**Folding spraying quadcopter, 20 L**

**Who needs it**
- Contractors who spray crops and coat greenhouse roofs with chalky shading paint. The roofs can't be walked on, and one person often works alone from a van.

**What it must do**
- Carry 20 L (20 kg) of liquid and spray up to 8 L/min.
- Hover for 6 minutes, fully loaded, on one battery.
- Give a full thrust of at least 1.6 times its loaded weight, for gusts.
- Weigh 29 kg empty, with its battery.
- Survive a fully loaded landing at 3 g.

**Handling**
- One person folds it, changes the battery and takes the tank away for rinsing, without tools, while the aircraft stands on the ground.
- The full tank can be carried by hand (200 N).
- Folded, without its battery, it fits a van bay 1,850 mm long, 750 mm wide and 610 mm high.

**What it must fit**
- Our fleet battery: 48 V, 20 Ah, 180 A continuous, 300 A for 10 s, 6.7 kg.
- Its case is 189 × 100 × 275 mm high, with a 42 mm handle on top. A nose stands 39 mm out of one broad side and takes a 46 × 20 mm plug from below.

**Environment**
- Abrasive, alkaline liquid; spray drift on everything.
- Hosed down every day (IPX5 test).

**Business**
- 3,000 aircraft a year.
- Factory cost below €3,500 without the battery.
- The maker builds farm machinery and assembles by hand at benches. It has no composite lay-up shop, and any new tool must pay for itself within a year.

---

**What each rotor has to lift**

The brief allows 49 kg in the air. My piece-by-piece estimate comes to about 33 kg empty, so I size for 53 kg: 520 N, or 130 N per rotor in hover. Each rotor is to give 230 N at its peak. That thrust, at the end of an arm, is the main load on the structure. The motor adds 11 N m of peak torque. A 3 g landing puts 1,560 N on the feet, about 390 N per leg.

Propeller size settles the power. A 40 inch disc has 0.81 m², so hover needs 130^1.5 / √(2 × 1.225 × 0.81) = 1,050 W in theory, and about 1,500 W at the shaft with a 70% efficient propeller. A 36 inch propeller would need about 1,670 W. The motor I can buy is rated at 1,500 W, so 40 inch it is. The rotors stand 1,110 mm apart across and 1,096 mm along, which leaves 80 mm between the nearest discs.

**A tank that hangs through the frame**

A tank slung under the frame can't be lifted out while the aircraft stands on its feet. A flat-bottomed tank on top can, but it loses the 9 L that would hang below deck level. On the same plan it grows by about 80 mm, and its handle reaches about 625 mm, over the van's 610 mm.

So the tank has wide shoulders that rest on the decks and a 216 mm wide waist that drops between two side beams 220 mm apart. Two thumb screws through the beams enter blind pockets in the waist, and no fastener pierces the wetted wall. The front corners are cut back: a square corner would lie 487 mm from a front motor's axis, inside the 508 mm disc. Cut, it clears the blade tip by 16 mm.

The liquid sits about 55 mm ahead of the rotors' centre (1.1 kg m). The battery goes 228 mm behind it (1.5 kg m), and the radars and flight controller sit in the nose to make up the difference.

**Folding at the root, not halfway**

A hinge halfway along the arm leaves half of each arm standing out. At the rear, those stubs alone would span 763 mm, too wide for the bay. I fold the arms at the root, the front pair forward by 60° and the rear pair aft by 55°. The aircraft then measures about 1,660 × 660 mm, even with the rear latches swung out. The blades fold back along the arms into foam holders.

Each root sits between two 4 mm aluminium decks, 56 mm apart, and turns on two bronze bushes. Lift gives 230 N × 526 mm = 121 N m at the pivot. The bushes' centres are 44 mm apart, so each takes 2.8 kN, or 19 MPa on its projected area.

The arm is a 45 × 1.5 mm aluminium tube. At the root's mouth it sees 230 N × 490 mm = 113 N m, which is 52 MPa. Carbon tubes would save about 0.5 kg over four arms, but they cost more and the maker can't make them. The price aim decides for aluminium.

**Keeping an arm open**

A cam lever draws the root against a fixed butt face. Its disc springs hold 630 N, and the rod is 77 mm from the pivot, so it resists 49 N m against the motor's 11 N m. The cam shuts 22° past centre. As a second lock, a sprung plunger in the upper deck drops behind a rib on the root by itself. When folded, the arm rests against a post between the decks and a rubber bumper keeps it there.

**Rotor and blades**

The motors drive the propellers directly. Each 15 mm shaft runs in two 6002 bearings, and a retainer under the lower one passes the lift into it. Two blades swing on 8 mm shoulder screws between two plates. I estimate a pull of 3.5 kN per blade; in double shear that is 35 MPa in the screw. The blades are moulded in glass-filled nylon; their roots need a fatigue sum and a spin test before release.

**Chalk in the liquid**

Chalk wears gears and holds a pump's valves open, so the pumps are peristaltic: only the hose and its unions touch the liquid, and the stopped rollers close the line. An anti-drip valve remains at each atomiser and has to be rinsed. A 10 mm bore on a 28 mm radius holds 13.8 mL per turn, or 7.6 L/min at 550 rpm before the rollers' own share is taken off. Each pump must give 4 L/min.

Under each rear rotor a 64 mm disc spins at 16,000 rpm. Its rim runs at 54 m/s, so slinging 5 L/min, a quarter more than the brief asks of each disc, takes 0.083 kg/s × 54² ≈ 240 W. The motor gives 250 W.

**What 3,000 a year asks of the pieces**

The four deck outlines differ and each is needed 3,000 times, so they are laser-cut and need no dies. Hub plates are needed 24,000 times and are stamped. Beams are sawn from extrusions; the cross beams and the tail beam share one.

Roots, motor mounts and leg sockets are needed 12,000 times each and are die-cast, with draft along the pull and machining only at seats and holes. The root's ears and lock rib are the same above and below, so one casting serves both hands. The tank is rotomoulded, which gives a hollow handle in one piece from a simple mould.

The skids are bent 22 × 1.5 mm tube. At 3 g a leg sees about 29 N m at its socket, or 62 MPa.

**Leads, folds and water**

Each arm carries two AWG10 leads and a CAN pair inside its tube, with slack at the fold. In loaded hover they carry 34 A in front and 40 A behind, where they also feed an atomiser. The speed controllers are potted. The distribution board sits in a gasketed case between the rear decks, and the flight controller under a gasketed cowl. The rotors have a CAN bus to themselves, so a fault on the payload's bus doesn't cut off their commands.

**Assembly and service**

The lower decks take the beams, skids, pumps and distribution board. Finished arms are laid in, the upper decks close over them, and the pivot bolts go through. Nose, tank, battery bay and propellers follow. The battery slides down through flared guides onto its plug, and a leaf catch holds it. The tank's hoses have self-sealing couplings. Two plugged 60 mm hatches in the rear upper deck open onto the distribution board.

**Check against the brief**

- **20 L:** met; I estimate 24 L to the brim.
- **8 L/min:** to be tested, as the hose's real delivery is unknown.
- **6 minutes:** to be tested. Rotors, atomisers and pumps draw about 7.3 kW, or 152 A; 80% of 20 Ah lasts 6.3 minutes. That counts on motors and controllers that are about 92% efficient together, which is optimistic; below about 87% the motors or propellers must change.
- **1.6 times the weight:** to be tested. It takes 208 N per rotor and at least 290 A at full spray, close to the battery's 10 s limit. All four rotors at 230 N would draw about 320 A, and if the battery cuts out, the aircraft falls. So the flight controller must hold the draw to 300 A for 10 s and to 180 A after that, stopping the spray first; this isn't in the model yet. The rotors hover on about 136 A, so 180 A still lifts (180 / 136)^(2/3) = 1.2 times the loaded weight. The limit is to be tested with the aircraft tied down before it flies loaded. Below about 84% efficiency, 300 A can't give 1.6 times, and the aircraft must get lighter.
- **29 kg:** missed, at an estimated 33 kg. The motors therefore hover at their continuous rating until some liquid is gone, and their heating has to be measured. Carbon tubes would win back only 0.5 kg, so can you accept 33 kg, or would you rather fly with 16 L and stay at 49 kg in the air?
- **3 g landing:** to be tested; only the leg tube is worked out here, and its bolt holes, the sockets and the decks must follow.
- **No tools, one person:** met for folding, battery and tank, by levers, knobs, a leaf catch, thumb screws and couplings.
- **Carrying the full tank:** missed on weight, and the handle is still to be tested. With the tank's own mass it comes to about 215 N, a little over the brief's figure; the handle's bar sees under 2 MPa. The liquid alone weighs 196 N, so may the full tank weigh 215 N, or should it be carried with 18 L at most?
- **Van bay:** met, at 1,660 × 660 × 547 mm, within 1,850 × 750 × 610 mm.
- **Fleet battery:** met for current in hover, at 152 of 180 A. Its fit isn't shown: the guides leave 0.3 mm a side and the catch needs a notch in the case that the brief doesn't mention, so the fleet's cases must be measured.
- **IPX5:** to be tested; the pump motors must be a sealed type.
- **Abrasive, alkaline liquid:** not shown. The hose's life in chalk must be tested, and anodised aluminium, which alkali attacks, needs a soak test or paint.
- **€3,500:** not costed, nor is any tool's payback within a year; both need quotes. Aluminium arms, laser-cut decks, shared extrusions and the two-handed root serve it.

Weak spots: the atomiser motor has only 4% in hand at 5 L/min (4 L/min takes about 190 W), the blade holder on a folded front arm passes the hood by only about 2 mm and needs a deeper waist, and the tank's drain plug hangs 30 mm above the ground, which is little on rough land: the legs must grow, and the van leaves 63 mm.

The model that follows doesn't yet have any change that your two answers may bring. Both answers, and every change, sum and test still open above, hold up the aircraft's release.

design.py (build123d, millimetres) builds the pieces and their assembly, and ends with product, the parts list, where each made piece names the folder of its shop programs. Its other words: bodies: what moves as one, the first standing still; joins: how the copies of a body hold; joints: a tree, each at 0 in the pose drawn; stops: copies that meet at the end of a range; followers: pushed along until they touch; springs: their two ends; order: each copy with the way it comes from, and how far; show: about six seconds of the product at work; carries: the load of its use; yearly: how many are made in a year; spec: the ratings, loads, sizes and flows of such a product; drives: what moves each axis; tools: tool points with their payload; balances: it walks, flies, swims or balances; harnesses: wires and cables with their ends, holds and runs, cut to length. Part 1 of 4:

FILE: design.py
"""Folding spraying quadcopter with a 20 L tank and 40 inch propellers. The nose points to -y."""

import functools
from math import acos, atan2, cos, degrees, hypot, pi, radians, sin, tan

from build123d import *
from build123d.topology import topo_explore_connected_faces


CUT, COMMON = Mode.SUBTRACT, Mode.INTERSECT
SIDES = (1, -1)
CAST_DRAFT, CORE_DRAFT, MOULD_DRAFT = 1.5, 2, 1
CLEARANCE_HOLE = {3: 3.4, 4: 4.5, 5: 5.5, 6: 6.6, 8: 8.2}

# Layout. Arms 1 to 4: front right, front left, rear left, rear right, as seen from ahead.
MOTOR_X, MOTOR_Y, AXIS_Z = 555, 548, 277
FRONT_SWEEP, REAR_SWEEP = 37, 50
ARM_LENGTH = 540  # butt face to motor axis
FOLDS = (60, 60, 55, 55)  # the front arms fold forward and the rear arms aft, so the folded aircraft stands without its battery
SPINS = (1, -1, 1, -1)  # 1: counter-clockwise from above

# Centre frame
DECK_GAP, DECK_T = 56, 4
DECK_LOW, DECK_HIGH = AXIS_Z - DECK_GAP / 2, AXIS_Z + DECK_GAP / 2
BELLY_Z, DECK_Z = DECK_LOW - DECK_T, DECK_HIGH + DECK_T
FRONT_UPPER_EDGE = [(76, -388), (91, -368), (93, -346), (164, -346), (178, -252), (178, -222), (150, -190), (150, -60), (112, -60), (112, -132)]
FRONT_LOWER_EDGE = [(70, -392), (70, -344), (104, -344), (144, -292), (172, -292), (190, -270), (190, -238), (150, -190), (150, -60), (112, -60), (112, -132)]
REAR_LOWER_EDGE = [(112, 60), (112, 0), (150, 0), (248, 86), (206, 174), (190, 246), (162, 313), (104, 313), (104, 181), (94, 171)]
REAR_UPPER_EDGE = [*REAR_LOWER_EDGE[:4], (258, 146), (228, 256), *REAR_LOWER_EDGE[6:]]
BEAM_X, BEAM_Y, BEAM_LENGTH, BEAM_W, BEAM_WALL = 130, -30, 220, 40, 2
BEAM_SCREWS = (-98, -72, -46, 46, 72, 98)
CROSS_YS, CROSS_LENGTH, CROSS_W, CROSS_SCREW = (-144, 71), 150, 14, 60
TAIL_Y, TAIL_LENGTH, TAIL_SCREWS, POST_D = 304, 316, (114, 150), 14
GROMMET_HOLE, LEAD_HOLE, GROMMET_WALL, GROMMET_LIP = 25, 28, 2, 1.5  # an arm's XT90 passes the grommet in a lead hole
UPPER_GROMMETS, NOSE_GROMMET, PAYLOAD_GROMMET = [(66, -284), (-66, -284)], (0, -320), (-88, 98)
ARM_BUNDLE, SMALL_BUNDLE = 10.5, 6  # the bores that seal round leads
GASKET_W, GASKET_T, GASKET_GAP = 4.5, 2, 1.4  # foam, squeezed by 30%
# Cable ties pass through pairs of slots in the decks: x, y and the cable's heading, on the +x side
TIE_SLOT, TIE_BRIDGE = (6, 4), 10
FRONT_ARM_TIE, REAR_ARM_TIE, HOSE_TIE, NOSE_TIE = (104, -152, 35), (138, 124, 115), (192, 104, 70), (52, -240, 100)
SENSOR_TIE, UPPER_TIES = (42, -316, 30), [(90, -175, 60), (66, -236, 90)]

# Skids
SKID_D, SKID_WALL, SKID_BEND, SKID_LEAN, SKID_RAKE = 22, 1.5, 44, 18.5, 15
SKID_X, SKID_Z, SKID_YS = 233, 16, (-258, 222)
LEG_LENGTH = (BELLY_Z - SKID_Z) / cos(radians(SKID_LEAN))  # skid axis to deck, in the skid's plane
LEG_TILT = degrees(acos(cos(radians(SKID_LEAN)) * cos(radians(SKID_RAKE))))
LEG_SPLAY = degrees(atan2(tan(radians(SKID_RAKE)), sin(radians(SKID_LEAN))))
SOCKET_LENGTH, SOCKET_DEPTH, SOCKET_BORE, SOCKET_BOLT = 62, 32, 22.25, 49
SOCKET_FLANGE, SOCKET_SCREWS, SOCKET_CHEEK = (53, 54, 6), (18, 20.5), 14.7
FOOT_YS, FOOT_LENGTH = (-228, 192), 70

# Arm hinge: x runs out along the arm from the butt face, +y toward the pivot
PIVOT, EAR_R, EAR_T, EAR_WEB = (14, 34), 14, 11, 6
GUSSET_YS, GUSSET_R = (21, 16), 10  # the gusset's edge at the ear and at the collar's mouth, and its blend into the ear
SLEEVE_D, BUSH_D, BUSH_FLANGE, END_FLOAT = 12, 14, 1, 0.3
EAR_FACE = (DECK_GAP - END_FLOAT) / 2 - BUSH_FLANGE
COLLAR_D, COLLAR_LENGTH, FLANGE_T, ROOT_BORE, ROOT_SHOULDER = 53, 50, 7, 45.1, 4
ROOT_SCREW_X, ROOT_SCREW_TURNS, ROOT_LAND = 38, (55, 235), 28.4
NODE_SCREWS, NODE_WEB = [(-14, -23), (-19, 23)], 6
LATCH_POST, LATCH_POST_D, LATCH_FLATS, LATCH_FLAT_LENGTH, LATCH_SPIGOT, LATCH_ROD, LATCH_SWING = (-16, -43), 16, 13, 14, 8, 68, 47
LATCH_RANGES, CAM_RANGE = (51, 51, 55, 55), 141  # until the open lever meets the side beam or the setting nut the hinge node; and until the lever meets the root's lip
# Setting, with the cam shut: the setting nut squeezes the disc springs from 8 to 6.3 (630 N; 0.2 of wear costs 65 N), and the lock nut stands LATCH_LIFT off the post
LATCH_SPRINGS, LATCH_LIFT, LATCH_GIVE = (12.5, 6.2, 6.3), 0.6, 0.7
CAM_R, CAM_THROW, CAM_OVER, CAM_OPEN, CAM_W, BARREL_D = 12, 4, 22, 112, 20, 10  # the cam shuts CAM_OVER degrees past centre
WEAR_PLATE, WEAR_SCREW, ROD_SLOT = (15, 37, 1.5), 14, 7
LATCH_LIP = (2.4, 1.5)  # wide, and high over the wear plate: the rod cannot swing out while the cam is shut
CAM_X = FLANGE_T + WEAR_PLATE[2] + CAM_R + CAM_THROW * cos(radians(CAM_OVER))
# The second lock: a sprung plunger in the upper deck rides up a rib of the root and drops behind it
LOCK_AT, LOCK_PIN, LOCK_STROKE, LOCK_THREAD, LOCK_H, LOCK_PLAY, LOCK_RAMP = (28, -22.5), 6, 5, 10, 15, 0.3, 9
STOP_REACH = 33  # pivot to the post that the folded arm's collar meets
DETENT_AT, DETENT, DETENT_STEM = (85, -12.5), (14, 7), 6.4  # the folding tube squeezes past this rubber bumper, which then keeps it against the post

# Arm end: the origin lies on the tube's axis under the motor, x runs outward
TUBE_D, TUBE_WALL, TUBE_END = 45, 1.5, 49
LEAD_HOLE_X, PEG_D, PEG_BORE, COVER_PEG_D = -159, 20, 14, 6
BUNG_X, BUNG_D, BUNG_T, BUNG_SLIT = -465, 43, 12, 2
CLAMP_SCREWS, CLAMP_GAP, CLAMP_EAR, CLAMP_BOTTOM, BELLY_SCREWS, BELLY_T = (30, 31), 1, -10, -29, (33, 14), 4
SADDLE_X, SADDLE_LENGTH, SADDLE_W, SADDLE_TOP, SADDLE_DECK = 3, 94, 56.6, 49, 4
CRADLE_X, CRADLE_T = 14.5, 4  # the saddle's cradles spread the clamp's force over the thin tube; the clamp screws are tightened to 2 N m
MOTOR_SCREWS, PHASE_X, PHASE_WINDOW = (21.5, 17.5), -32, (13, 22)
COVER_WALL, COVER_HALF, COVER_RECESS = 2, 40, 2
COVER_EDGE = [(-60, -11), (-46, -11), (-37, 2), (32, 2), (42, -14), (49, -16), (60.5, -5), (63.5, 55), (54, 70), (36, 50), (-60, 50)]
COVER_PANEL = [(-44, 42), (-33, 14), (34, 14), (22, 42)]
COVER_SCREW_XS, COVER_SCREW_Z = (-31, 43), 28
GUARD_BACK = [(47, -40), (46, -22), (49.5, -16.5), (61, -5), (64, 55), (54.5, 71), (58, 95)]
GUARD_WALL, GUARD_WINDOW, GUARD_WINDOW_Z = 2.2, (56, 58), 22
LAMP_Z, LAMP_LEAD_Z = 23, 30
ESC_X, ESC_LENGTH, ESC_W, ESC_RIM, ESC_TOP, ESC_WALL = -121, 114, 53, 14, 50, 2.5
ESC_FINS, ESC_FIN_PITCH, ESC_FIN_H = 11, 8, 5
ESC_SCREW_X, ESC_SCREW_Z, ESC_COVER_HALF = 46, 23, 29
ESC_COVER_BEADS = [((104, 2.6), (0, 13)), ((2.6, 32), (56, 27)), ((2.6, 32), (-56, 27))]
ESC_BOARD, ESC_BOARD_SCREWS, ESC_PAD, BOARD_T = (104, 43), (48, 17.5), (11, 38, 2), 1.6
FET_XS, SUPPLY_PAD_X, PHASE_PAD_X, PHASE_PITCH = (5.6, 28.8), -41, 17.2, 14
LINK_XS, LINK_YS, LINK_CAN, PARTS_ROOM = (-30, -18.5, -7), (-13.4, 0, 13.4), 10.4, 3  # the capacitor bank, and the height of the other parts
ESC_HEADROOM, ESC_PAD_GAP, POTTING_Z = 4, 1.5, 37  # the gap pads are squeezed by 25%
ESC_BOARD_Z = ESC_TOP - ESC_WALL - ESC_HEADROOM

# Motor, in heights above the tube's axis
BASE_X, BASE_SIZE, BASE_R, BASE_TOP, BASE_DRAFT = -4, (100, 68), 26, 72, 12
BEARING, BEARING_ZS = (15, 32, 9), (55, 101)  # 6002
BEARING_SEAT = BEARING[1] - 0.02  # N7
STATOR_BORE, STATOR_D, STATOR_Z, STATOR_H, SLOTS = 38, 82, 82, 26, 24
AIR_GAP, YOKE_D, POLES = 0.5, 92, 28
BELL_D, BELL_Z, BELL_TOP, BELL_VENTS = 97, 75, 129, 36
SPRING_T, SHAFT_HEAD, SHAFT_PILOT = 0.6, 17, 10
BELL_NOSE = BEARING_ZS[1] + BEARING[2] + SPRING_T

# Propeller
HUB_D, HUB_SPACER_H, HUB_PLATE_T, HUB_CIRCLE, HUB_HOLE = 32, 13, 4, 24, 4.3
BLADE_PIVOT, BLADE_BOLT, BLADE_WASHER, BLADE_FOLD = 34, 8, (28, 0.5), 92
BLADE_SHOULDER, SPOT_FACE_D = 20, 14  # ISO 7379 8 x 20; spot faces sink its head and nut, so that the nut tightens on the shoulder and not on the blade
SPOT_FACE = HUB_PLATE_T + (HUB_SPACER_H - BLADE_SHOULDER) / 2
BLADE_BUSH, BLADE_SPRING = (14, 11), (20, 0.8)  # the disc spring presses with 400 N at this height
BLADE_BUTT, BLADE_SKIN, FLUTE_R, FLUTE_W = -15.5, 3.6, 11.3, 3
NECK_FLUTES = [((10.5, -6), (66, -15)), ((12, 0), (76, -7)), ((10.5, 6), (80, 2.5)), ((22, 11.5), (78, 11.5))]  # they fan out with the neck and leave its trailing edge whole
BLADE_ROOT_T = HUB_SPACER_H - 2 * BLADE_WASHER[1] - BLADE_SPRING[1]
HUB_PLATE_ZS = (BELL_TOP + HUB_SPACER_H, BELL_TOP + 2 * HUB_SPACER_H + HUB_PLATE_T)
HUB_TOP, BLADE_Z = HUB_PLATE_ZS[1] + HUB_PLATE_T, HUB_PLATE_ZS[1] - BLADE_WASHER[1] - BLADE_ROOT_T / 2
BLADE_ROWS = [(12, 15, 30, 10.4, 0, 0), (26, 17, 35, 10.2, 5, -0.2), (48, 21, 55, 8.2, 18, -2), (76, 26, 71, 6.2, 20, -3), (120, 27, 73, 5.4, 16, -2.5),
              (180, 27, 68, 4.6, 12, -2), (250, 26, 60, 4.2, 9, -2), (320, 24, 52, 3.8, 7.5, -3), (390, 21, 43, 3.2, 6, -5.5), (440, 16, 34, 2.6, 5.5, -7.5), (474, 5, 17, 2, 5, -9)]
HOLDER_XS, HOLDER_T, HOLDER_SLOT, HOLDER_SLOT_Z = (-408, -408, -345, -345), 36, (94, 10), 149
HOLDER_TURNS, HOLDER_PULL = (0, 0, 180, 0), 120
HOLDER_EDGE = [(38, -45), (38, 0), (33, 55), (48, 72), (48, 92), (57, 108), (57, 168)]  # the waist, which clears the hood's shoulder when a front arm is folded

# Nose. Rows: y, half width and height of the top, half width and height of the shoulder, half width at the foot
HOOD_ROWS = [(-460, 70, 308, 90, 286, 85), (-404, 65, 345, 94, 312, 87), (-360, 61, 369, 97, 330, 89), (-305, 57, 393, 100, 346, 91), (-240, 52, 415, 103, 356, 93)]
COWL_ROWS = [(-366, 59, 361, 90, 326, 91), (-305, 56, 388, 97, 342, 99), (-240, 51, 410, 102, 349, 104)]
HOOD_WALL, HOOD_FOOT, HOOD_BACK, HOOD_CREASE, HOOD_CHIN = 2.4, 225, -247, (-452, 314), (-421, 250)
HOOD_TRIM = [(-470, 228), (-412, 234), (-353, 246), (-353, 333), (-318, 368), (HOOD_BACK, 376)]
HOOD_SCREW, HOOD_TOP_SCREW_Y = (-368, 284), -267
HOOD_VENT = [(82, 256), (86.2, 256), (87.8, 304), (77.5, 304)]
CREST, CREST_Y, CREST_TOP = (70, 10), -253, 416
COWL_WALL, COWL_SCREWS, COWL_VENT, LUG_H = 2.2, [(103, -331), (50, -239)], (66, -335), 3.6
EYE, EYE_Z = (31, 21), 283
TRAY_WALL, TRAY_FRONT, TRAY_BACK, TRAY_TOP, CAMERA_SCREW_X = 2.5, -410, -346, 303, 21
RADAR_D, RADAR_LENGTH, RADAR_Y, RADAR_Z, RADAR_BROW = 86, 152, -416, 197, (66, 32, 11)
RADAR_BRACKET_T, RADAR_BRACKET_Y, RADAR_BRACKET_W, RADAR_BRACKET_DROP = 2.5, -368, 40, 82
RADAR_SCREW_ZS, TRAY_SCREWS = (174, 208), (52, 10)
TERRAIN_Y, TERRAIN_SCREW_X, AERIAL, AERIAL_STUD = -268, 38, (40, -200), 10
STATUS_XS, STATUS_Y = (-8, 0, 8), -29
FC_Y, FC_BOARD, FC_CASE_Y, FC_CASE, FC_SCREWS, DAMPER = -304, (80, 104), -317, (84, 82, 14), (35, 34), (8, 8)

# Tank
TANK_WALL, TANK_R, TANK_HALF, TANK_FRONT, TANK_BACK, TANK_TOP = 3, 10, 175, -244, 95, 493
WAIST_HALF, WAIST_FRONT, WAIST_BACK, SUMP_ZS = 108, -130, 58, (74, 56)
HANDLE_EDGE, HANDLE_HALF, HANDLE_TAPER = [(-236, 425), (30, 425), (30, 489), (-40, 547), (-166, 547), (-236, 449)], 17, 5
HAND_HOLE, HAND_HOLE_AT = (116, 52), (-100, 495)
NECK_AT, NECK_TILT, NECK_D, NECK_LENGTH = (0, 40, 455), 45, 100, 66
NECK_WELD, NECK_MOUTH, NECK_PITCH = 42, 78, 4  # the threaded ring is welded on
TANK_PAD, TANK_PADS = (12, 44, 3), [(118, -98), (118, 24)]
TANK_UNDER = DECK_Z + TANK_PAD[2]
CAP_H, CAP_WALL, CAP_THREAD, CAP_RIBS, SEAL, SEAL_T = 22, 3, 9, 16, (99.5, 82), 2
CAP_GROOVE_D, SEAL_GROOVE, CAP_RELIEF, SEAL_LIP = 100.4, 2.5, 6, (90, 1.5)  # the groove keeps the seal in the cap, and the neck's narrow lip presses it
CAP_SEAT = NECK_LENGTH + 0.85 * SEAL_T  # the seal is squeezed by 15%
# A thumb screw through each side beam bears on the floor of a blind pocket; the pocket's width and the screw's spare length take up the moulding's scatter
TANK_POCKET, TANK_SCREW, RIVET_NUT_D, RIVET_NUT_FLANGE = (13, 12), (8, 60), 11, 1.5
OUTLET_AT, LEVEL_AT, OUTLET_D, OUTLET_THREAD, OUTLET_FLANGE_T, OUTLET_BARB, DRAIN_Z = (0, 26), (-60, 5), 25, 20, 3, (14, 14, 28), 25
LEVEL_SOCKET = (0, -18, 11)

# Pumps: z is the shaft, the ports point to +x
PUMP_AT, PUMP_BRACKET_T, PUMP_BRACKET_W, PUMP_BRACKET_SCREWS = (104, 141, 198), 3, 56, (80, 16)
HOSE_D, HOSE_BORE, HOSE_R, HOSE_Z, HOSE_END = 15, 10, 28, 18, 41.3  # the unions bear on the port wall, so the hose cannot creep
PUMP_FLOOR, PUMP_H, PUMP_WALL, PUMP_PORT, PUMP_MOTOR_CIRCLE, PUMP_LID_T = 3.5, 32.5, 3, 38, 35, 2.5
PUMP_LID_SCREWS = [(-30, 30), (-30, -30), (28, 42.4), (28, -42.4)]
ROLLERS, ROLLER_D, ROLLER_H, ROLLER_CIRCLE, ROLLER_PIN, WHEEL_T, WHEEL_SPAN = 3, 20, 21, 42.8, 6, 3, 28  # a gap of 4.1 for two hose walls of 2.5
PUMP_SHAFT, PIN_LENGTH, UNION_LENGTH = (8, 1), 26, 14  # a D shaft: across, and the depth of its flat
ROLLER_BEARING, ROLLER_BORE = (ROLLER_PIN, 13, 5), 11.5  # 686
WHEEL_BORE = (PUMP_SHAFT[0] - 0.05, PUMP_SHAFT[1])

# Atomisers, in heights from the tube's axis
STALK_FOOT, STALK_WALL, SPINNER_D, SPINNER_H, SPINNER_SCREW = -85, 2.5, 36, 48, 11
FEED_T, FEED_COLLAR, DISC_D, DISC_GAP, DISC_RIBS = 3, (17, 12, 15), 64, 17, 24
FEED_SCREW, FEED_PORT, FEED_BOSS, FEED_BORE, VALVE_ELBOW = 13, (-22, -6.5), 12, 5, (9, 28)
DISC_SEAT, DISC_HUB = (4, 0.5), 8  # the shaft's end and the depth of its two flats; the hub's height over the disc's face
DISC_WAIST = (DISC_HUB - 2) / 2
FEED_Z = STALK_FOOT - SPINNER_H

# Battery and distribution
BATTERY, BATTERY_Y, BATTERY_Z, BATTERY_HANDLE, BATTERY_NOSE = (189, 100, 275), 228, 140, 42, 39
BAY_PLAY, BAY_WALL, BAY_SCREWS, CATCH_SCREWS, CATCH_Z, CATCH_REACH = 1.2, 2.6, (113, 30), 18, 240, 110
CATCH_T, CATCH_BARB, CATCH_BARB_W, CATCH_BARB_XS, CATCH_HOOK, CATCH_GRIP, CATCH_HOLE = 4.5, 11, 3, (-12, 0, 12), 8, 4.5, 4  # the wide holes let the catch be set to the seated battery
GUIDE_PLAY, GUIDE_WALL, GUIDE_FLARE, GUIDE_ZS, GUIDE_FROM = 0.3, 2.4, 22, (297, 312, 327), 70
HUB_BOARD, HUB_BOARD_Y, STANDOFF_D, STANDOFF_H = (128, 80), 124, 7.1, 6
HUB_CASE, HUB_CASE_Y, HUB_CASE_R, HUB_CASE_WALL, HUB_CASE_SCREW, HATCH_D, HATCH_X = (220, 92), 125, 8, 3, (117, 130), 60, 68
HUB_LEAD_YS, HUB_LEAD_Z = (113, 113, 147, 147), 266
SIGNAL_LEADS, SIGNAL_Z, SIGNAL_HOLE, SIGNAL_BUNDLE = [(1, 152), (-1, 152), (1, 102)], 291, 14, 4.5  # side and y: the RTK receivers, and the avionics
ARM_SOCKETS = [(1, -11), (-1, -11), (-1, 27), (1, 27)]  # side, and y on the hub board
PLUG, PLUG_Y, PLUG_TOP, PLUG_POLE_X, PLUG_PINS, PLUG_PLAY = (46, 20), 153, 328, 13, (4, 4), 0.5
PLUG_BLADE, PLUG_LUG_X, PLUG_LUG_T = (3, 12, 14), 28.5, 5
HUB_BOARD_SCREWS = [(22, -34), (PLUG_LUG_X, PLUG_Y - HUB_BOARD_Y)]
ANTENNA, ANTENNA_H = (138, 190), 140  # clear of the tank, with its head above the battery


# ---------------------------------------------------------------- features that several pieces share


def lean(height, draft):
    return abs(height) * tan(radians(draft))


def corners(half, about=(0, 0)):
    return [(about[0] + a * half[0], about[1] + b * half[1]) for a in SIDES for b in SIDES]


def both_sides(points):
    return [(s * p[0], *p[1:]) for p in points for s in SIDES]


def whole_outline(half):
    return [*half, *((-x, y) for x, y in reversed(half))]


def outline(points, r=0):
    with BuildSketch() as sketch:
        Polygon(*points, align=None)
        if r:
            fillet(sketch.vertices(), r)
    return sketch.sketch


def turned(points):
    """A solid of revolution about z from (radius, z) points."""
    with BuildPart() as p:
        revolve(Plane.XZ * outline(points), Axis.Z)
    return p.part


def ring(outside, bore, z0, z1):
    return turned([(bore / 2, z0), (outside / 2, z0), (outside / 2, z1), (bore / 2, z1)])


def peg(d, z0, z1, draft=0):
    """A round boss or core pin, d across at z0 and narrowing toward z1."""
    return turned([(0, z0), (d / 2, z0), (d / 2 - lean(z1 - z0, draft), z1), (0, z1)])


def drilled(d, z0, z1):
    """A blind hole that ends in the drill's point."""
    return turned([(0, z0), (d / 2, z0), (d / 2, z1), (0, z1 + 0.3 * d * (1 if z1 > z0 else -1))])


def drafted(sketch, z0, z1, draft=0):
    """A sketch at z0, narrowing toward z1."""
    with BuildPart() as p:
        extrude(sketch, abs(z1 - z0), taper=draft)
    return Pos(0, 0, z0) * (p.part if z1 > z0 else p.part.mirror(Plane.XY))


def pad(size, r, z0, z1, draft=0, at=(0, 0)):
    """A block with round corners, of that size at z0 and narrowing toward z1."""
    with BuildSketch() as sketch:
        with Locations(at):
            RectangleRounded(*size, r) if r else Rectangle(*size)
    return drafted(sketch.sketch, z0, z1, draft)


def across(points, plane, half=500, r=0):
    """An outline on a plane, run out to both sides."""
    with BuildPart() as p:
        extrude(plane * outline(points, r), half, both=True)
    return p.part


def faceted(facets, inset=0, r=0, mirrored=(-1, 1, 1)):
    """A convex body behind facets (point, outward normal) and their mirror images, each set back by inset; r rounds its edges."""
    flipped = [tuple(tuple(m * v for m, v in zip(mirrored, part)) for part in facet) for facet in facets]
    with BuildPart() as p:
        Box(1500, 1500, 1500)
        for point, normal in facets + [f for f, g in zip(flipped, facets) if f[1] != g[1]]:
            split(bisect_by=Plane(point, z_dir=normal).offset(-max(r, inset)), keep=Keep.BOTTOM)
        if r > inset:
            offset(amount=r - inset, kind=Kind.ARC)
    return p.part


def creases(body):
    """The edges at which a body's faces meet at an angle."""

    def bend(edge):
        normals = [Face(face).normal_at(edge @ 0.5) for face in topo_explore_connected_faces(edge, body)]
        return normals[0].get_angle(normals[-1])

    return [edge for edge in body.edges() if edge.length > 0.01 and bend(edge) > 3]


def spot(frame, *point):
    return tuple((frame * Pos(*point)).position)


def way(frame, *direction):
    return tuple((frame * Pos(*direction)).position - frame.position)


ALONG_X, ALONG_Y, OVER = Plane.YZ.location, Rot(-90, 0, 0), Rot(180, 0, 0)  # these lay z along +x, +y and -z


def tube_room(more=0):
    return ALONG_X * peg(TUBE_D + more, -300, 100)


# ---------------------------------------------------------------- where the groups stand

HEADINGS = (-FRONT_SWEEP, 180 + FRONT_SWEEP, 180 - REAR_SWEEP, REAR_SWEEP)
QUARTERS = ((1, -1), (-1, -1), (-1, 1), (1, 1))
TIPS = [Location((sx * MOTOR_X, sy * MOTOR_Y, AXIS_Z), (0, 0, a)) for (sx, sy), a in zip(QUARTERS, HEADINGS)]
HINGES = [tip * Pos(-ARM_LENGTH, 0, 0) * Rot(180 * (sx != sy), 0, 0) for tip, (sx, sy) in zip(TIPS, QUARTERS)]
HOLDERS = [tip * Pos(x, 0) * Rot(0, 0, turn) * ALONG_X for tip, x, turn in zip(TIPS, HOLDER_XS, HOLDER_TURNS)]
SKID_MIDDLE, SKID_HALF = sum(SKID_YS) / 2, (SKID_YS[1] - SKID_YS[0]) / 2
SKIDS = [Pos(0, SKID_MIDDLE, 0) * Rot(0, 0, a) * Pos(SKID_X, 0, SKID_Z) * Rot(0, -SKID_LEAN, 0) for a in (0, 180)]
LEG_TOPS = [Pos(0, s * SKID_HALF, LEG_LENGTH) * Rot(0, SKID_LEAN, 0) * Rot(0, 0, s * LEG_SPLAY) * Rot(0, -LEG_TILT, 0) for s in SIDES]
SOCKETS = [skid * top for skid in SKIDS for top in LEG_TOPS]
SOCKET_TOP = Rot(0, LEG_TILT, 0)
TOE_Y = SKID_HALF + lean(LEG_LENGTH, SKID_RAKE)
NECK = Location(NECK_AT, (-NECK_TILT, 0, 0))
PUMPS = [Plane((s * PUMP_AT[0], *PUMP_AT[1:]), x_dir=(0, 0, -1), z_dir=(s, 0, 0)).location for s in SIDES]
BLADE_SEATS = [Pos(0, s * BLADE_PIVOT, BLADE_Z) * Rot(0, 0, s * (90 + BLADE_FOLD)) for s in SIDES]
CAMERA = Pos(0, TRAY_FRONT, EYE_Z) * Rot(90 + MOULD_DRAFT, 0, 0)
BAY_BACK = Pos(0, BATTERY_Y + BATTERY[1] / 2 + BAY_PLAY + BAY_WALL + lean(CATCH_Z - BATTERY_Z, 0.7), CATCH_Z) * Rot(-90.7, 0, 0) * Rot(0, 0, 180)
HUB_SCREWS = [(HUB_CIRCLE / 2 * cos(radians(a)), HUB_CIRCLE / 2 * sin(radians(a))) for a in range(45, 360, 90)]
PUMP_MOTOR_SCREWS = [(PUMP_MOTOR_CIRCLE / 2 * cos(radians(a)), PUMP_MOTOR_CIRCLE / 2 * sin(radians(a))) for a in range(45, 360, 90)]
PIVOTS = [spot(h, *PIVOT)[:2] for h in HINGES]
LATCHES = [spot(h, *LATCH_POST)[:2] for h in HINGES]
FOLDED = [h * Pos(*PIVOT) * Rot(0, 0, fold) * Pos(*PIVOT).inverse() for h, fold in zip(HINGES, FOLDS)]
POSTS = [spot(root, PIVOT[0] + STOP_REACH, (COLLAR_D + POST_D) / 2 - lean(PIVOT[0] + STOP_REACH, 1))[:2] for root in FOLDED]
DETENTS = [spot(root, *DETENT_AT)[:2] for root in FOLDED]
LOCKS = [spot(h, *LOCK_AT)[:2] for h in HINGES]
DECK_SCREWS = [*(spot(h, *s)[:2] for h in HINGES for s in NODE_SCREWS), *POSTS, *both_sides([(BEAM_X, BEAM_Y + y) for y in BEAM_SCREWS]),
               *both_sides([(CROSS_SCREW, y) for y in CROSS_YS]), *both_sides([(x, TAIL_Y) for x in TAIL_SCREWS])]
LEG_SCREWS = [spot(s * SOCKET_TOP, *c)[:2] for s in SOCKETS for c in corners(SOCKET_SCREWS)]
HUB_STANDOFFS = both_sides([(x, HUB_BOARD_Y + y) for x, y in HUB_BOARD_SCREWS])
DAMPERS = corners(FC_SCREWS, (0, FC_CASE_Y))
HUB_WALLS = {s: Plane((s * (HUB_CASE[0] / 2 - HUB_CASE_WALL - 0.2), 0, 0), z_dir=(s, 0, 0)).location for s in SIDES}
HUB_PORTS = [Pos(0, y, HUB_LEAD_Z) * HUB_WALLS[s] for (s, _), y in zip(ARM_SOCKETS, HUB_LEAD_YS)]
SIGNAL_PORTS = [Pos(0, y, SIGNAL_Z) * HUB_WALLS[s] for s, y in SIGNAL_LEADS]
BEAMS = [Pos(s * BEAM_X, BEAM_Y, AXIS_Z) * Rot(0, 90 - 90 * s, 0) for s in SIDES]
SUMP_SLOPE = degrees(atan2(SUMP_ZS[0] - SUMP_ZS[1], WAIST_BACK - WAIST_FRONT))
OUTLET, LEVEL_PORT = (Location((x, y, SUMP_ZS[1] + lean(WAIST_BACK - y, SUMP_SLOPE)), (180 - SUMP_SLOPE, 0, 0)) for x, y in (OUTLET_AT, LEVEL_AT))
BRACKET_SCREWS = corners(PUMP_BRACKET_SCREWS, (0, PUMP_AT[1]))
VALVE = Pos(FEED_PORT[0], 0, FEED_PORT[1]) * Rot(0, -90, 0)  # on the feed plate


def tie_places(ties, z=0):
    return [Location((s * x, y, z), (0, 0, 90 + s * (heading - 90))) for x, y, heading in ties for s in SIDES]


def ahead(points):
    return [p for p in points if p[1] < BEAM_Y]


def astern(points):
    return [p for p in points if p[1] > BEAM_Y]


# ---------------------------------------------------------------- centre frame


def deck(edge, own, ties, holes, sunk=(), windows=()):
    """A deck plate in the aircraft's plan. own picks its share of the frame's holes."""
    shared = [(CLEARANCE_HOLE[5], own(DECK_SCREWS)), (CLEARANCE_HOLE[8], own(PIVOTS + LATCHES))]
    with BuildPart() as p:
        with BuildSketch():
            add(outline(whole_outline(edge), 5))
            for d, places in shared + holes:
                with Locations(*places):
                    Circle(d / 2, mode=CUT)
            for size, r, place in windows:
                with Locations(place):
                    RectangleRounded(*size, r, mode=CUT)
            for place in tie_places(ties):
                with Locations(place):
                    with GridLocations(0, TIE_BRIDGE, 1, 2):
                        RectangleRounded(*TIE_SLOT, 1, mode=CUT)
        extrude(amount=DECK_T)
        for x, y in sunk:
            with Locations((x, y, DECK_T)):
                CounterSinkHole(CLEARANCE_HOLE[4] / 2, 4.5, counter_sink_angle=90)
    return p.part


def make_front_upper_deck():
    holes = [(3, DAMPERS), (4, both_sides(COWL_SCREWS)), (12, [COWL_VENT]), (LOCK_THREAD, ahead(LOCKS)), (GROMMET_HOLE, UPPER_GROMMETS), (DETENT_STEM, ahead(DETENTS))]
    return deck(FRONT_UPPER_EDGE, ahead, UPPER_TIES, holes, windows=[((120, 50), 10, (0, -192))])


def make_front_lower_deck():
    tapped = corners(TRAY_SCREWS, (0, RADAR_BRACKET_Y)) + both_sides([(TERRAIN_SCREW_X, TERRAIN_Y)])
    return deck(FRONT_LOWER_EDGE, ahead, [FRONT_ARM_TIE, NOSE_TIE, SENSOR_TIE], [(4, tapped), (CLEARANCE_HOLE[8], both_sides([AERIAL])), (GROMMET_HOLE, [NOSE_GROMMET])], ahead(LEG_SCREWS))


def make_rear_upper_deck():
    holes = [(4, corners(BAY_SCREWS, (0, BATTERY_Y))), (LOCK_THREAD, astern(LOCKS)), (CLEARANCE_HOLE[8], both_sides([ANTENNA])), (DETENT_STEM, astern(DETENTS)), (HATCH_D, both_sides([(HATCH_X, HUB_CASE_Y)]))]
    return deck(REAR_UPPER_EDGE, astern, [], holes, windows=[([v + 2 * GROMMET_WALL for v in PLUG], 5 + GROMMET_WALL, (0, PLUG_Y))])


def make_rear_lower_deck():
    holes = [(STANDOFF_D, HUB_STANDOFFS), (4, both_sides([HUB_CASE_SCREW])), (5, BRACKET_SCREWS), (GROMMET_HOLE, [PAYLOAD_GROMMET])]
    return deck(REAR_LOWER_EDGE, astern, [REAR_ARM_TIE, HOSE_TIE], holes, astern(LEG_SCREWS))


def beam_section():
    """A box with a thick land in each flange for the deck screws."""
    x, y = BEAM_W / 2 - BEAM_WALL, DECK_GAP / 2
    flange = [(x, y - 3), (10, y - 3), (6, y - 6), (-6, y - 6), (-10, y - 3), (-x, y - 3)]
    with BuildSketch() as sketch:
        RectangleRounded(BEAM_W, DECK_GAP, 3)
        add(outline([*flange, *((-a, -b) for a, b in flange)], 1.5), mode=CUT)
    return sketch.sketch


def make_side_beam():
    with BuildPart() as p:
        extrude(Plane.XZ * beam_section(), BEAM_LENGTH / 2, both=True)
        with Locations(*((0, y) for y in BEAM_SCREWS)):
            Hole(2.5)
        add([ALONG_X * peg(CLEARANCE_HOLE[8], -BEAM_W, 0), ALONG_X * peg(RIVET_NUT_D, 0, BEAM_W)], mode=CUT)  # for the tank screw and its nut
    return p.part


def cross_section():
    x, y = CROSS_W / 2, DECK_GAP / 2
    return outline(whole_outline([(x, -y), (x, y)]), 1) - outline(whole_outline([(x - 2.5, 5 - y), (x - 2.5, y - 5)]), 1.5)


def cross_member(length, screws):
    with BuildPart() as p:
        extrude(Plane.YZ * cross_section(), length / 2, both=True)
        with Locations(*both_sides([(x, 0) for x in screws])):
            Hole(2.5)
    return p.part


def make_cross_beam():
    return cross_member(CROSS_LENGTH, [CROSS_SCREW])


def make_tail_beam():
    """Closes the frame behind the battery, and keeps the rear legs from splaying."""
    return cross_member(TAIL_LENGTH, TAIL_SCREWS)


def make_deck_post():
    r, h = POST_D / 2, DECK_GAP
    with BuildPart() as p:
        add(turned([(0, 0), (r - 0.5, 0), (r, 0.5), (r, h - 0.5), (r - 0.5, h), (0, h)]))
        add([drilled(5, 0, 14), drilled(5, h, h - 14)], mode=CUT)
    return p.part


def make_leg_socket(bored=True):
    """z runs up the leg, and the flange lies level under the deck."""
    length, width, t = SOCKET_FLANGE
    top = Plane(SOCKET_TOP)
    with BuildPart() as p:
        for drop in (0, t):
            with BuildSketch(Plane(Pos(0, 0, -drop / cos(radians(LEG_TILT))) * SOCKET_TOP)):
                RectangleRounded(length - 2 * lean(drop, 3), width - 2 * lean(drop, 3), 12 - lean(drop, 3))
        loft()
        add(turned([(0, 12), (23, 12), (22, -13), (17, -28), (14.7, -42), (14, -SOCKET_LENGTH), (0, -SOCKET_LENGTH)]))
        split(bisect_by=top, keep=Keep.BOTTOM)
        add(turned([(0, 12), (19.5, 12), (18.3, -12), (13.5, -24), (6, -24), (5.6, -SOCKET_LENGTH + SOCKET_DEPTH), (0, -SOCKET_LENGTH + SOCKET_DEPTH)]), mode=CUT)
        for radii, blend in (((17, 14.7), 40), ((18.3, 13.5), 3)):
            fillet(p.edges().filter_by(GeomType.CIRCLE).filter_by(lambda e: round(e.radius, 2) in radii), blend)
        add(peg(SOCKET_BORE - 0.6, -SOCKET_LENGTH, SOCKET_DEPTH - SOCKET_LENGTH, CORE_DRAFT), mode=CUT)
        if bored:
            add(drilled(SOCKET_BORE, -SOCKET_LENGTH, SOCKET_DEPTH - SOCKET_LENGTH), mode=CUT)
            add(Pos(0, 0, -SOCKET_BOLT) * ALONG_Y * peg(5.2, -30, 30), mode=CUT)
            with Locations(*(SOCKET_TOP * Pos(*c) for c in corners(SOCKET_SCREWS))):
                add(drilled(4, 0, -t - 2), mode=CUT)
    return p.part


def make_skid():
    ends = [top * Pos(0, 0, SOCKET_DEPTH - SOCKET_LENGTH) for top in LEG_TOPS]
    with BuildPart() as p:
        with BuildLine(Plane.YZ):
            FilletPolyline(spot(ends[0], 0, 0)[1:], (TOE_Y, 0), (-TOE_Y, 0), spot(ends[1], 0, 0)[1:], radius=SKID_BEND)
        with BuildSketch(Plane(ends[0].position, x_dir=(1, 0, 0), z_dir=way(ends[0], 0, 0, 1))):
            Circle(SKID_D / 2)
            Circle(SKID_D / 2 - SKID_WALL, mode=CUT)
        sweep()
        add([top * Pos(0, 0, -SOCKET_BOLT) * ALONG_Y * peg(5.2, -20, 20) for top in LEG_TOPS], mode=CUT)
    return p.part


def make_skid_foot():
    """A rubber sleeve that is slid along the skid."""
    h, r = FOOT_LENGTH / 2, SKID_D / 2 - 0.2
    half = [(r, h), (SKID_Z - 3, h), (SKID_Z, h - 4), (SKID_Z, h - 16), (SKID_Z - 1.5, h - 19)]
    with BuildPart() as p:
        add(turned([*half, *((a, -b) for a, b in reversed(half))]))
    return p.part


# ---------------------------------------------------------------- arm hinge


def node_section():
    (x0, y0), (x1, y1) = NODE_SCREWS
    return outline([(0, y0 - 8), (0, y1), (-8, y1 + 6), (x1 - 6, y1 + 6), (x1 - 6, y1 - 6), (-NODE_WEB, y1 - 6), (-NODE_WEB, y0 + 6), (x0 - 6, y0 + 6), (x0 - 6, y0 - 6),
                    (-NODE_WEB, y0 - 6), (-NODE_WEB, y0 - 8)], 0.9)


def make_hinge_node():
    """The fixed butt face, which the spread arm is clamped against."""
    with BuildPart() as p:
        extrude(node_section(), DECK_GAP / 2, both=True)
        add(ALONG_X * peg(LEAD_HOLE, -10, 1), mode=CUT)
        with Locations(*NODE_SCREWS):
            add([drilled(5, s * DECK_GAP / 2, s * (DECK_GAP / 2 - 14)) for s in SIDES], mode=CUT)
    return p.part


def root_ear(stock=0):
    """The upper pivot ear, whose web runs on as a gusset to the collar's mouth; its outer face is milled."""
    (x, y), jaw, web = PIVOT, 2 * (EAR_FACE - EAR_T + lean(40, CORE_DRAFT)), EAR_FACE - EAR_T + EAR_WEB
    with BuildPart() as p:
        with BuildSketch(Plane.XY.offset(15)) as plan:
            Polygon((0, 10), (COLLAR_LENGTH, 11), (COLLAR_LENGTH, GUSSET_YS[1]), (x + EAR_R, GUSSET_YS[0]), (x + EAR_R, y), (x, y), (x, y + EAR_R), (0, y + EAR_R + 0.4), align=None)
            fillet(plan.vertices().sort_by_distance((x + EAR_R, GUSSET_YS[0]))[0], GUSSET_R)
            with Locations(PIVOT):
                Circle(EAR_R)
        extrude(amount=EAR_FACE - 15 + 3 * stock)
        add(ALONG_X * pad((60, jaw), 2, 40, 0, CORE_DRAFT, (49.2, 0)), mode=CUT)
        add(ALONG_X * drafted(outline([(5, web), (y - 14, web), (y - 4, web + 12), (5, web + 12)], 3), COLLAR_LENGTH, 0, 1), mode=CUT)
        over_web = ALONG_X * drafted(outline([(5, web), (y + EAR_R, web), (y + EAR_R, web + 12), (5, web + 12)]), COLLAR_LENGTH, 0, 1)
        add(over_web.split(Plane((x + 7.5, y - 7.5, EAR_FACE), z_dir=(1, -1, 1.2))), mode=CUT)
        if stock:
            split(bisect_by=Plane((0, 0, EAR_FACE + 3 * stock), z_dir=(lean(1, 1), 0, 1)), keep=Keep.BOTTOM)
    return p.part


def pivot_core(side, reach=32):
    """The tapered pin that cores one ear."""
    foot, r = EAR_FACE - EAR_T - 0.5, BUSH_D / 2 - 0.7
    return Pos(*PIVOT) * turned([(0, side * foot), (r, side * foot), (r + lean(reach - foot, CORE_DRAFT), side * reach), (0, side * reach)])


def butt_cores():
    """Pins from the butt face, which thin the ears' corners and the foot of the lock's rib."""
    places = [*corners((9.5, EAR_FACE - EAR_T / 2), (PIVOT[1], 0)), *((LOCK_AT[1], s * 16) for s in SIDES)]
    return [ALONG_X * Pos(*at) * peg(4, 0, 6.5, 4) for at in places]


def lock_ramp(side):
    """The room above the slope that lifts the lock's plunger as the arm is spread."""
    foot = DECK_GAP / 2 - LOCK_STROKE - 0.5
    return Pos(0, LOCK_AT[1]) * across([(0, side * foot), (LOCK_RAMP, side * EAR_FACE), (LOCK_RAMP, side * 32), (0, side * 33)], Plane.XZ, LOCK_PIN / 2 + 1)


def root_casting(stock=0):
    r, rod, lip = COLLAR_D / 2, LATCH_POST[1], LATCH_POST[1] - (WEAR_PLATE[0] + LATCH_LIP[0]) / 2 - 0.1
    edge, half = lip - LATCH_LIP[0] / 2 - 0.6, WEAR_PLATE[1] / 2 + 0.5
    rib = [(7, 18.5), (LOCK_PIN / 2, 22.5), (LOCK_PIN / 2, EAR_FACE), (-LOCK_PIN / 2, EAR_FACE)]
    with BuildPart() as p:
        add(ALONG_X * peg(COLLAR_D, 0, COLLAR_LENGTH, 1))
        add(ALONG_X * drafted(outline([(-8, 3 - r), (-8, r - 3), (edge, half), (edge, -half)], 3), 0, FLANGE_T, CORE_DRAFT))
        add(ALONG_X * pad((LATCH_LIP[0], CAM_W + 6), 0.8, FLANGE_T, FLANGE_T + WEAR_PLATE[2] + LATCH_LIP[1], 3, (lip, 0)))
        add([Rot(turn, 0, 0) * ALONG_X * pad((10, 8), 1, 0, COLLAR_LENGTH, 1, (0, ROOT_LAND - 4)) for turn in ROOT_SCREW_TURNS])  # lands for the root screws
        add(Pos(0, LOCK_AT[1]) * ALONG_X * drafted(outline([*rib, *((y, -z) for y, z in reversed(rib))]), 0, LOCK_AT[0] - LOCK_PIN / 2 - LOCK_PLAY, 1))  # the lock's rib, on both sides as the root serves either hand
        add([lock_ramp(s) for s in SIDES], mode=CUT)
        add([root_ear(stock), root_ear(stock).mirror(Plane.XY)])
        add([*(pivot_core(s) for s in SIDES), *butt_cores()], mode=CUT)
        add(ALONG_X * pad((20, ROD_SLOT + 0.6), 3.4, FLANGE_T + 4, 0, 3, (rod - 6, 0)), mode=CUT)  # the latch rod's slot
        add(ALONG_X * peg(TUBE_D - 2 * TUBE_WALL + 2 * lean(COLLAR_LENGTH - ROOT_SHOULDER, 1.4), COLLAR_LENGTH, 0, 1.4), mode=CUT)
    return p.part


def make_arm_root():
    r = ROOT_BORE / 2
    with BuildPart() as p:
        add(root_casting())
        add(ALONG_X * turned([(0, ROOT_SHOULDER), (r, ROOT_SHOULDER), (r, COLLAR_LENGTH - 0.5), (r + 0.5, COLLAR_LENGTH), (0, COLLAR_LENGTH)]), mode=CUT)
        with Locations(PIVOT):
            Hole(BUSH_D / 2)
        add(Pos(ROOT_SCREW_X, 0) * Rot(ROOT_SCREW_TURNS[0], 0, 0) * peg(5, -ROOT_LAND, ROOT_LAND), mode=CUT)
        add([ALONG_X * Pos(LATCH_POST[1], s * WEAR_SCREW) * peg(3, 0, FLANGE_T) for s in SIDES], mode=CUT)
    return p.part


def wear_plate_edge():
    """Corners and their radii; the rod's slot opens toward -x."""
    x, y, slot = WEAR_PLATE[0] / 2, WEAR_PLATE[1] / 2, ROD_SLOT / 2
    half = [(slot, slot, 3), (-x, slot, 1), (-x, y, 2), (x + 2, y, 2)]
    return [*half, *((a, -b, r) for a, b, r in reversed(half))]


def make_wear_plate():
    with BuildPart() as p:
        with BuildSketch() as face:
            Polygon(*(corner[:2] for corner in reversed(wear_plate_edge())), align=None)
            for x, y, r in wear_plate_edge():
                fillet(face.vertices().sort_by_distance((x, y))[0], r)
            with Locations((0, WEAR_SCREW), (0, -WEAR_SCREW)):
                Circle(CLEARANCE_HOLE[3] / 2, mode=CUT)
        extrude(amount=WEAR_PLATE[2])
    return p.part


def make_pivot_sleeve():
    r, h = SLEEVE_D / 2 - 0.025, DECK_GAP
    return turned([(4.1, 0), (r - 0.5, 0), (r, 0.5), (r, h - 0.5), (r - 0.5, h), (4.1, h)])


def latch_post_profile():
    r, h, s = LATCH_POST_D / 2, DECK_GAP / 2, LATCH_SPIGOT / 2
    return [(s - 0.5, h + DECK_T), (s, h + DECK_T - 0.5), (s, h - 0.3), (r - 0.5, h - 0.3), (r, h - 0.8)]


def make_latch_post():
    half = [(0, DECK_GAP / 2 + DECK_T), *latch_post_profile()]
    with BuildPart() as p:
        add(turned([*half, *((r, -z) for r, z in reversed(half))]))
        add(ALONG_X * peg(6.2, -LATCH_POST_D, LATCH_POST_D), mode=CUT)
        with Locations(*both_sides([(LATCH_FLATS, 0)])):
            Box(LATCH_FLATS, LATCH_POST_D, LATCH_FLAT_LENGTH, mode=CUT)  # for the disc springs and the lock nut
    return p.part


CAM_CENTRE = (-CAM_THROW * cos(radians(CAM_OVER)), -CAM_THROW * sin(radians(CAM_OVER)))
LEVER_REST = -LATCH_POST[1] - TUBE_D / 2
LEVER_SPINE = [(6, CAM_CENTRE[1]), (18, 2), (36, LEVER_REST - 2.5), (42, LEVER_REST - 2.5), (55, 11)]


def make_cam_lever(bored=True):
    """Its heel rests on the arm tube once the cam has passed centre."""
    with BuildPart() as p:
        with BuildSketch():
            with Locations(CAM_CENTRE):
                Circle(CAM_R)
            add(outline([*((x, y - 2.5) for x, y in LEVER_SPINE), (LEVER_SPINE[-1][0] + 1.5, LEVER_SPINE[-1][1]), *((x, y + 2.5) for x, y in reversed(LEVER_SPINE))], 1.5))
        extrude(amount=CAM_W / 2, both=True)
        y, z = CAM_CENTRE[1], CAM_W / 2
        add(across([(y - 25, lean(25, 2) - z), (y, -z), (y + 25, lean(25, 2) - z), (y + 25, z - lean(25, 2)), (y, z), (y - 25, z - lean(25, 2))], Plane.YZ), mode=COMMON)
        add([Pos(0, y) * ALONG_Y * pad((28, 8), 1.5, s * (CAM_R + 2), 0, 3, (-4, 0)) for s in SIDES], mode=CUT)  # the fork for the rod
        if bored:
            Hole(BARREL_D / 2 + 0.05)
    return p.part


# ---------------------------------------------------------------- arm and motor mount


def make_arm_tube():
    with BuildPart() as p:
        with BuildSketch(Plane.YZ.offset(ROOT_SHOULDER - ARM_LENGTH)):
            Circle(TUBE_D / 2)
            Circle(TUBE_D / 2 - TUBE_WALL, mode=CUT)
        extrude(amount=ARM_LENGTH - ROOT_SHOULDER + TUBE_END)
        add(Pos(ROOT_SCREW_X - ARM_LENGTH, 0) * Rot(ROOT_SCREW_TURNS[0], 0, 0) * peg(5.2, -30, 30), mode=CUT)
        add(Pos(LEAD_HOLE_X, 0) * peg(LEAD_HOLE, 0, 30), mode=CUT)
        add(Pos(ESC_X, 0) * ALONG_Y * peg(COVER_PEG_D + 0.2, -30, 30), mode=CUT)
        add(peg(PEG_D + 0.25, -30, 0), mode=CUT)
    return p.part


def make_lead_bung():
    """Slit foam that is closed round the arm's threaded leads and pushed into the tube's root end, where a finger can draw it again."""
    with BuildPart() as p:
        with BuildSketch():
            Circle(BUNG_D / 2)
            Circle(ARM_BUNDLE / 2, mode=CUT)
            Rectangle(BUNG_D, BUNG_SLIT, align=(Align.MIN, Align.CENTER), mode=CUT)
        extrude(amount=BUNG_T)
    return p.part


def saddle_side(z):
    return SADDLE_W / 2 - lean(z - CLAMP_GAP, CAST_DRAFT)


def saddle_body(inset=0):
    return pad((SADDLE_LENGTH - 2 * inset, SADDLE_W - 2 * inset), 3, CLAMP_GAP - bool(inset), SADDLE_TOP - inset, CAST_DRAFT, (SADDLE_X, 0))

def make_motor_saddle(tapped=True):
    ceiling = SADDLE_TOP - SADDLE_DECK
    with BuildPart() as p:
        add(saddle_body())
        with Locations(*corners((CLAMP_SCREWS[0], CLAMP_SCREWS[1] - 2))):
            add(pad((11, 15), 5, CLAMP_GAP, 12, CORE_DRAFT))
        add(saddle_body(SADDLE_DECK), mode=CUT)
        with Locations(*both_sides([(CRADLE_X, 0)])):
            add(pad((CRADLE_T, SADDLE_W - SADDLE_DECK), 0, ceiling, CLAMP_GAP, 1))
        with Locations(*((x, s * 23.5) for x in COVER_SCREW_XS for s in SIDES)):
            add(pad((9, 6), 2, ceiling + 1, COVER_SCREW_Z - 5, CORE_DRAFT))  # lands for the cover screws
        add(peg(BEARING[1] - 0.3, SADDLE_TOP, SADDLE_TOP + 2, 10))  # pilot for the motor
        add(peg(25, SADDLE_TOP + 2, ceiling, 3), mode=CUT)
        add(pad(PHASE_WINDOW, 4, SADDLE_TOP, ceiling, 4, (PHASE_X, 0)), mode=CUT)
        add(tube_room(), mode=CUT)
        add(Pos(-42, 0) * across(whole_outline([(13, 10), (12, 41)]), Plane.YZ, 5, 3), mode=CUT)  # for the phase leads
        with Locations((48, 0), *both_sides([(CRADLE_X, 0)])):
            add(across(whole_outline([(5, 10), (4, LAMP_LEAD_Z + 5)]), Plane.YZ, 5, 2), mode=CUT)  # for the lamp's lead
        with Locations(*corners(CLAMP_SCREWS)):
            add(peg(4.1, CLAMP_GAP, 12, CORE_DRAFT), mode=CUT)
        if tapped:
            with Locations(*corners(MOTOR_SCREWS)):
                add(peg(CLEARANCE_HOLE[5], ceiling, SADDLE_TOP), mode=CUT)
            with Locations(*corners(CLAMP_SCREWS)):
                add(peg(5, 0, 13), mode=CUT)
            with Locations(*(Pos(x, 0, COVER_SCREW_Z) * ALONG_Y for x in COVER_SCREW_XS)):
                Hole(2)
    return p.part


def clamp_body(inset=0):
    return pad((88 - 2 * inset, 53 - 2 * inset), 9 - inset, -CLAMP_GAP, CLAMP_BOTTOM + inset, 6)


def make_clamp_cap(tapped=True):
    floor = CLAMP_BOTTOM + 2.5
    with BuildPart() as p:
        add(clamp_body())
        with Locations(*corners((CLAMP_SCREWS[0], CLAMP_SCREWS[1] - 3.5))):
            add(pad((12, 18), 5.5, -CLAMP_GAP, CLAMP_EAR, 3))
        with Locations(*both_sides([(CLAMP_SCREWS[0] - 10, 0)])):
            add(pad((5, 58), 2.2, -CLAMP_GAP, CLAMP_BOTTOM + 1, 3))  # outside ribs
        add(clamp_body(2.5), mode=CUT)
        add([pad((5, 60), 0, floor, -8, CORE_DRAFT, at) & clamp_body(1) for at in both_sides([(CLAMP_SCREWS[0] - 5, 0)])])  # cradles
        with Locations(*corners(BELLY_SCREWS)):
            add(peg(8, floor, floor + 5, 3))
        add(tube_room(), mode=CUT)
        add(peg(PEG_D + 0.3, floor, -TUBE_D / 2 + 5, 3))  # keys the mount to the tube
        add(peg(PEG_BORE + 1, CLAMP_BOTTOM, -TUBE_D / 2 + 5, 3), mode=CUT)
        if tapped:
            with Locations(*corners(CLAMP_SCREWS)):
                Hole(CLEARANCE_HOLE[5] / 2)
            with Locations(*corners(BELLY_SCREWS)):
                Hole(1.5)
    return p.part


def belly_flange():
    with BuildPart() as p:
        add(pad((80, 44), 7, 0, -BELLY_T, 2))
        with Locations(*corners(BELLY_SCREWS)):
            Hole(CLEARANCE_HOLE[3] / 2)
    return p.part


def make_belly_plate():
    with BuildPart() as p:
        add(belly_flange())
        add(peg(PEG_BORE + 0.6, 0, 2, 10))
        add(peg(PEG_BORE - 3, 2, 0, 5), mode=CUT)
    return p.part


def mount_cover_body(inset=0):
    """The cover of the +y side. The room inside is open below and at both ends."""
    (x0, _), (peak, crest), (knee, top) = COVER_EDGE[0], COVER_EDGE[-3], COVER_EDGE[-2]
    half, rise = COVER_HALF - inset, (crest - top) / (peak - knee)
    side = [(x0 - 20, -40), (90, -40), (90, top + rise * (90 - knee) - inset * hypot(1, rise)), (knee + inset * 0.45, top - inset), (x0 - 20, top - inset)]
    with BuildPart() as p:
        add(Plane.XZ * drafted(outline(side), bool(inset) - 0.2, -half, MOULD_DRAFT))
        chamfer(p.faces().sort_by(Axis.Y)[-1].edges().filter_by(lambda e: e.center().Z > 40 and e.center().X < 80), 3.5 - 0.6 * inset)
        split(bisect_by=Plane((x0, ESC_COVER_HALF + 2, 0), z_dir=(-9, 12, 0)).offset(-inset), keep=Keep.BOTTOM)
        with BuildSketch(mode=Mode.PRIVATE) as panel:
            add(outline(COVER_PANEL, 4))
            if inset:
                offset(amount=inset * 0.6)
        add(Plane.XZ * drafted(panel.sketch, -half - 0.5, COVER_RECESS - half, 30), mode=CUT)
    return p.part


def cover_seats():
    """For each cover screw: x, and the y of the foot of its well."""
    return list(zip(COVER_SCREW_XS, (saddle_side(COVER_SCREW_Z - 6), GUARD_WINDOW[0] / 2 + GUARD_WALL + 0.3)))


def base_opening(gap):
    return pad([v + 2 * gap for v in BASE_SIZE], BASE_R + gap, SADDLE_TOP - 4, 90, at=(BASE_X, 0))


def make_mount_cover_left():
    with BuildPart() as p:
        add(mount_cover_body())
        add(mount_cover_body(COVER_WALL), mode=CUT)
        add(across([*COVER_EDGE[:-2], (COVER_EDGE[-3][0], 80), (COVER_EDGE[0][0], 80)], Plane.XZ), mode=COMMON)
        add(base_opening(0.7), mode=CUT)
        add(pad((SADDLE_LENGTH, SADDLE_W), 2, 30, SADDLE_TOP + 0.5, at=(SADDLE_X, 0)), mode=CUT)
        for (x, foot), face in zip(cover_seats(), (COVER_HALF - COVER_RECESS, COVER_HALF)):
            with Locations(Pos(x, 0, COVER_SCREW_Z) * ALONG_Y):
                add(peg(8.4, face - 1, foot, MOULD_DRAFT))
                add(peg(CLEARANCE_HOLE[4] + 0.2, foot, COVER_HALF, 0.5), mode=CUT)
    return p.part


def mirrored(piece):
    with BuildPart() as p:
        mirror(piece, Plane.XZ)
    return p.part


def make_mount_cover_right():
    return mirrored(make_mount_cover_left())


def guard_body(inset=0):
    """A waisted bumper with a nose above and a heel below."""
    shell = [((46, 40, 0), (0.03, 1, 0)), ((20 - 2 * inset, 0, 0), (-1, 0, 0)), ((58, 0, 88), (0.06, 0, 1)), ((48, 0, -34), (0.05, 0, -1)), ((46, 40, 79), (0.1, 1, 1)), ((46, 40, -27), (0.05, 1, -1)),
             ((80, 39, 0), (1, 0.9, 0)), ((92, 0, 82), (1, 0, 1)), ((88, 0, -27), (1, 0, -1))]
    front = [(0, -50), (88, -50), (88, -19), (76, -6), (79, 52), (92, 70), (92, 110), (0, 110)]
    with BuildPart() as p:
        with BuildSketch(Plane.XZ):
            add(outline(front, 6))
            if inset:
                offset(amount=-inset)
        extrude(amount=50, both=True)
        add(faceted(shell, inset, 4, (1, -1, 1)), mode=COMMON)
    return p.part


def guard_window(grow=0):
    return ALONG_X * pad([v + 2 * grow + 2 * lean(60, 0.7) for v in GUARD_WINDOW], 8 + grow, 95, 35, 0.7, (0, GUARD_WINDOW_Z))


def make_tip_guard(holes=True):
    x, z = COVER_SCREW_XS[1] - 7, COVER_SCREW_Z
    with BuildPart() as p:
        add(guard_body())
        add(guard_body(GUARD_WALL) - guard_window(GUARD_WALL), mode=CUT)
        add(guard_window(), mode=CUT)
        ears = across([(x, z - 8), (70, z - 14), (70, z + 14), (x, z + 8)], Plane.XZ, GUARD_WINDOW[0] / 2 + 5)
        add(across([*GUARD_BACK, (0, 95), (0, -40)], Plane.XZ) - ears, mode=CUT)
        if holes:
            add(Pos(COVER_SCREW_XS[1], 0, z) * ALONG_Y * peg(CLEARANCE_HOLE[4], -35, 35), mode=CUT)
    return p.part


def controller_body(inset=0):
    return pad((ESC_LENGTH - 2 * inset, ESC_W - 2 * inset), 5 - inset, ESC_RIM - bool(inset), ESC_TOP - inset, CAST_DRAFT)


def make_controller_case(tapped=True):
    """The speed controller's heat sink, in which its board is potted."""
    with BuildPart() as p:
        add(controller_body())
        with GridLocations(ESC_FIN_PITCH, 0, ESC_FINS, 1):
            add(pad((3, ESC_W - 8), 1.2, ESC_TOP, ESC_TOP + ESC_FIN_H, 5))
        with Locations(*both_sides([(ESC_BOARD_SCREWS[0], 0)])):
            add(pad((7, ESC_W - 8), 3, ESC_TOP, ESC_TOP + ESC_FIN_H, 5))
        add(controller_body(ESC_WALL), mode=CUT)
        with Locations(*corners(ESC_BOARD_SCREWS)):
            add(peg(7, ESC_TOP - ESC_WALL, ESC_BOARD_Z, 5))
        add([pad(ESC_PAD[:2], 1, ESC_TOP - ESC_WALL, ESC_BOARD_Z + ESC_PAD_GAP, 5, (x, 0)) for x in FET_XS])  # these press the gap pads
        with Locations(*corners((ESC_SCREW_X, ESC_BOARD[1] / 2 + 2.2))):
            add(pad((8, 3.2), 0.8, ESC_TOP - ESC_WALL, ESC_SCREW_Z - 4, 1))  # lands for the cover screws
        add(tube_room(), mode=CUT)
        add(Pos(ESC_LENGTH / 2, 0) * across(whole_outline([(14, 10), (13, POTTING_Z - 0.5)]), Plane.YZ, 4.5, 3), mode=CUT)  # for the phase leads
        if tapped:
            with Locations(*corners(ESC_BOARD_SCREWS)):
                add(drilled(3, ESC_BOARD_Z, ESC_BOARD_Z + 6.5), mode=CUT)
            with Locations(*(Pos(s * ESC_SCREW_X, 0, ESC_SCREW_Z) * ALONG_Y for s in SIDES)):
                Hole(1.5)
    return p.part
